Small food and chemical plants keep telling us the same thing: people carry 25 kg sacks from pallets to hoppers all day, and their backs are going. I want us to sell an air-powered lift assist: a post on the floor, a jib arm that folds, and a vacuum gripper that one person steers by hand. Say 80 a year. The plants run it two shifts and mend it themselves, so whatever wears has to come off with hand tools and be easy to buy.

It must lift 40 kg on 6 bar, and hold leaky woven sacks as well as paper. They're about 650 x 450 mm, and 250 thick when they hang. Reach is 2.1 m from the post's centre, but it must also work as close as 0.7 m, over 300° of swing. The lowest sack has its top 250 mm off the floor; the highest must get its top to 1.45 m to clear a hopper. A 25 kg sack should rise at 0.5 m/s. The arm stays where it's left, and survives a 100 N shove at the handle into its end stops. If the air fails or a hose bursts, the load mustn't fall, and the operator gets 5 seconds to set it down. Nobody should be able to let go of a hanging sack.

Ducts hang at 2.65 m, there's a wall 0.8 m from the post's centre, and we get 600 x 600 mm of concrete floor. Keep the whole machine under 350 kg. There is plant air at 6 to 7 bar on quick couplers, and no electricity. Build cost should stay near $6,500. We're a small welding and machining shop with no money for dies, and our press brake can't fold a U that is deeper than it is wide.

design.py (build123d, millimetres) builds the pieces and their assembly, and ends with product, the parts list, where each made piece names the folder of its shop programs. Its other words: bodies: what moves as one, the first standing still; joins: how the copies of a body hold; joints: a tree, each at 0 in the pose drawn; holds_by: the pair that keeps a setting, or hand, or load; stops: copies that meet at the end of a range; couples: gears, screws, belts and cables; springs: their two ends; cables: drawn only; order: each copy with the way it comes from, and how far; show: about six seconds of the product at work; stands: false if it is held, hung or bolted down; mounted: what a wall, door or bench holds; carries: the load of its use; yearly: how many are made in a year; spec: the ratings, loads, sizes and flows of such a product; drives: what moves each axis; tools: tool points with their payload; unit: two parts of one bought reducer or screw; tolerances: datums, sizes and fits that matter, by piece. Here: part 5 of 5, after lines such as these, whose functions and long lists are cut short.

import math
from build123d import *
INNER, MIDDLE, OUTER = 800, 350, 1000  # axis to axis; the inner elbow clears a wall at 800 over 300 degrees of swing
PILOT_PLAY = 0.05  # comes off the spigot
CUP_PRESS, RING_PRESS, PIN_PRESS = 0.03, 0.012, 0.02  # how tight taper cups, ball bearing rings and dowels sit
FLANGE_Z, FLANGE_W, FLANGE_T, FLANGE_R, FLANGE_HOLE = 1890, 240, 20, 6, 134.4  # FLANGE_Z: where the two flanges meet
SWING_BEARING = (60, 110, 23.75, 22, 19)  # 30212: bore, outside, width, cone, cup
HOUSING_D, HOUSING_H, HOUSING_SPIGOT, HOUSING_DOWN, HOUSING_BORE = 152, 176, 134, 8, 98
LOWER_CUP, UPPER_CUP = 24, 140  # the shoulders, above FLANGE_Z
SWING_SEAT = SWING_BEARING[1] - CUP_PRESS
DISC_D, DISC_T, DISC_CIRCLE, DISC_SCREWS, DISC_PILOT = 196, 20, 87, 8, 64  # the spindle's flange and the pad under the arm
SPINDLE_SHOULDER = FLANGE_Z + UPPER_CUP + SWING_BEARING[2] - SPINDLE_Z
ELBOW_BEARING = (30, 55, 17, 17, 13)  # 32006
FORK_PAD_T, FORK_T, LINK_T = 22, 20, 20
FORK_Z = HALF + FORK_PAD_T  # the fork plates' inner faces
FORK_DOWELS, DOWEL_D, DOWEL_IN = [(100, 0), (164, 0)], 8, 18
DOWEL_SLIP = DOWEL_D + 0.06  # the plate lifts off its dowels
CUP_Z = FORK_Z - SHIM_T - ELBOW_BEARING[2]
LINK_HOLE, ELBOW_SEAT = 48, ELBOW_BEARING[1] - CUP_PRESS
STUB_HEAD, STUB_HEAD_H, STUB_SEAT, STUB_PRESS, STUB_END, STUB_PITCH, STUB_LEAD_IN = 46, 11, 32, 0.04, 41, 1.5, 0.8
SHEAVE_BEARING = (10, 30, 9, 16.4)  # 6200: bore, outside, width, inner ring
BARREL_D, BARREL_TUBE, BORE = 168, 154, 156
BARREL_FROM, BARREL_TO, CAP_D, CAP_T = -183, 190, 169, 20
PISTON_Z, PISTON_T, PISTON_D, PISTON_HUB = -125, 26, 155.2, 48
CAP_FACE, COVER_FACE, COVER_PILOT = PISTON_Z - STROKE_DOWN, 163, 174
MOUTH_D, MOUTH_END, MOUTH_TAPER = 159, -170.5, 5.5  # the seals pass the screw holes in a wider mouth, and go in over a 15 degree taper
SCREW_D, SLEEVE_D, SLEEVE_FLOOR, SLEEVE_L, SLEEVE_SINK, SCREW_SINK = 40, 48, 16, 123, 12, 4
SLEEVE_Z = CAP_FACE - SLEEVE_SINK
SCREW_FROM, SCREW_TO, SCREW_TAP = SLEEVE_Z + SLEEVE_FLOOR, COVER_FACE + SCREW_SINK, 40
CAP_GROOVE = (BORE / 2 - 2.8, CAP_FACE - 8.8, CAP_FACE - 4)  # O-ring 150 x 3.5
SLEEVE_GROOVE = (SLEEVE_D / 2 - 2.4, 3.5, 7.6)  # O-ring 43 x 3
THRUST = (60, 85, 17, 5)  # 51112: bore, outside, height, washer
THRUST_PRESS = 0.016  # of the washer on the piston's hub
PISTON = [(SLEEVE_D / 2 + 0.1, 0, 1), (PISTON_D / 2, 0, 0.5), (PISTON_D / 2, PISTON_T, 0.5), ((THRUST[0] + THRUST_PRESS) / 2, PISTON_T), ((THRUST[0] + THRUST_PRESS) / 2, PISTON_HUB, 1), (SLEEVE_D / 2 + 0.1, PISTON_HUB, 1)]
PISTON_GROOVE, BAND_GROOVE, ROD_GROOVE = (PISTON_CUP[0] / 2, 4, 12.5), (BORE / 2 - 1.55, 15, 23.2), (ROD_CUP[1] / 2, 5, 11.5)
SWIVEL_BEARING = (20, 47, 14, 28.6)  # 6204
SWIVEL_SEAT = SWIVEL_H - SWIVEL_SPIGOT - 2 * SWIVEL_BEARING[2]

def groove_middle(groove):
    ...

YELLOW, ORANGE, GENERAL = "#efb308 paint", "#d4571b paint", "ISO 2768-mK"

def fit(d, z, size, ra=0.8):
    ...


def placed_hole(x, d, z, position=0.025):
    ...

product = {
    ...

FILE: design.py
    "tolerances": {
        "Swing housing": {"general": GENERAL, "datums": [[HOUSING_D / 2 - 4, 0, FLANGE_T], [HOUSING_SPIGOT / 2, 0, FLANGE_T / 2]], "features": [fit(SWING_SEAT, z, "JS6") for z in (LOWER_CUP - 10, UPPER_CUP + 10)]},
        "Spindle": {"general": GENERAL, "datums": [[DISC_PILOT / 2 + 2, 0, -DISC_T], [DISC_PILOT / 2, 0, 3]], "features": [fit(SWING_BEARING[0], SPINDLE_SHOULDER - 10, "js6")]},
        "Stub pin": {"general": GENERAL, "features": [fit(STUB_SEAT + STUB_PRESS, FORK_Z + FORK_T / 2, "js6"), fit(ELBOW_BEARING[0], CUP_Z + 10, "js6")]},
        "Barrel": {"general": GENERAL, "features": [fit(BORE, PISTON_Z, "H8", 0.4), fit(MOUTH_D, BARREL_FROM + 2, "H9", 1.6), fit(BORE, COVER_PILOT + 3, "H9", 1.6)]},
        "Piston": {"general": GENERAL, "features": [fit(THRUST[0] + THRUST_PRESS, PISTON_T + THRUST[3] / 2, "js6"), fit(PISTON_D, PISTON_GROOVE[1] / 2, "js9", 1.6), fit(2 * PISTON[0][0], PISTON_T, "H9", 1.6),
                                                    *(fit(2 * groove[0], groove_middle(groove), size, 1.6) for groove, size in ((PISTON_GROOVE, "h9"), (BAND_GROOVE, "h8"), (ROD_GROOVE, "H9")))]},
        "Air cap": {"general": GENERAL, "features": [fit(BORE - 2 * PILOT_PLAY, CAP_GROOVE[1] - 3, "h8", 1.6), fit(MOUTH_D - 0.2, BARREL_FROM + 2, "h9", 1.6), fit(2 * CAP_GROOVE[0], groove_middle(CAP_GROOVE), "h9", 1.6),
                                                     fit(SLEEVE_D, SLEEVE_Z + SLEEVE_SINK / 2, "H8", 1.6)]},
        "End cover": {"general": GENERAL, "features": [fit(BORE - 2 * PILOT_PLAY, COVER_PILOT + 3, "h8", 1.6), fit(SCREW_D + PILOT_PLAY, SCREW_TO - 2, "H8", 1.6)]},
        "Screw sleeve": {"general": GENERAL, "features": [fit(SLEEVE_D - PILOT_PLAY, SLEEVE_L / 2, "h7", 0.4), fit(2 * SLEEVE_GROOVE[0], groove_middle(SLEEVE_GROOVE), "h9", 1.6)]},
        "Fork pad": {"general": GENERAL, "features": [placed_hole(x, DOWEL_D - PIN_PRESS, FORK_PAD_T - 5) for x, _ in FORK_DOWELS]},
        "Fork plate": {"general": GENERAL, "features": [fit(STUB_SEAT, FORK_T / 2, "H7"), *(placed_hole(x, DOWEL_SLIP, FORK_T / 2) for x, _ in FORK_DOWELS)]},
        "Link plate": {"general": GENERAL, "features": [placed_hole(x, ELBOW_SEAT, LINK_T / 2, 0.05) for x in (0, MIDDLE)]},
        **{name: {"general": GENERAL, "features": [fit(SHEAVE_BEARING[1] - RING_PRESS, 0, "JS6")]} for name in ("Guide sheave", "Tip sheave")},
        "Swivel housing": {"general": GENERAL, "features": [fit(SWIVEL_BEARING[1], SWIVEL_SEAT + SWIVEL_BEARING[2], "H7")]},
        "Swivel stem": {"general": GENERAL, "features": [fit(SWIVEL_BEARING[0], SWIVEL_BEARING[2], "js6")]},
    },
}
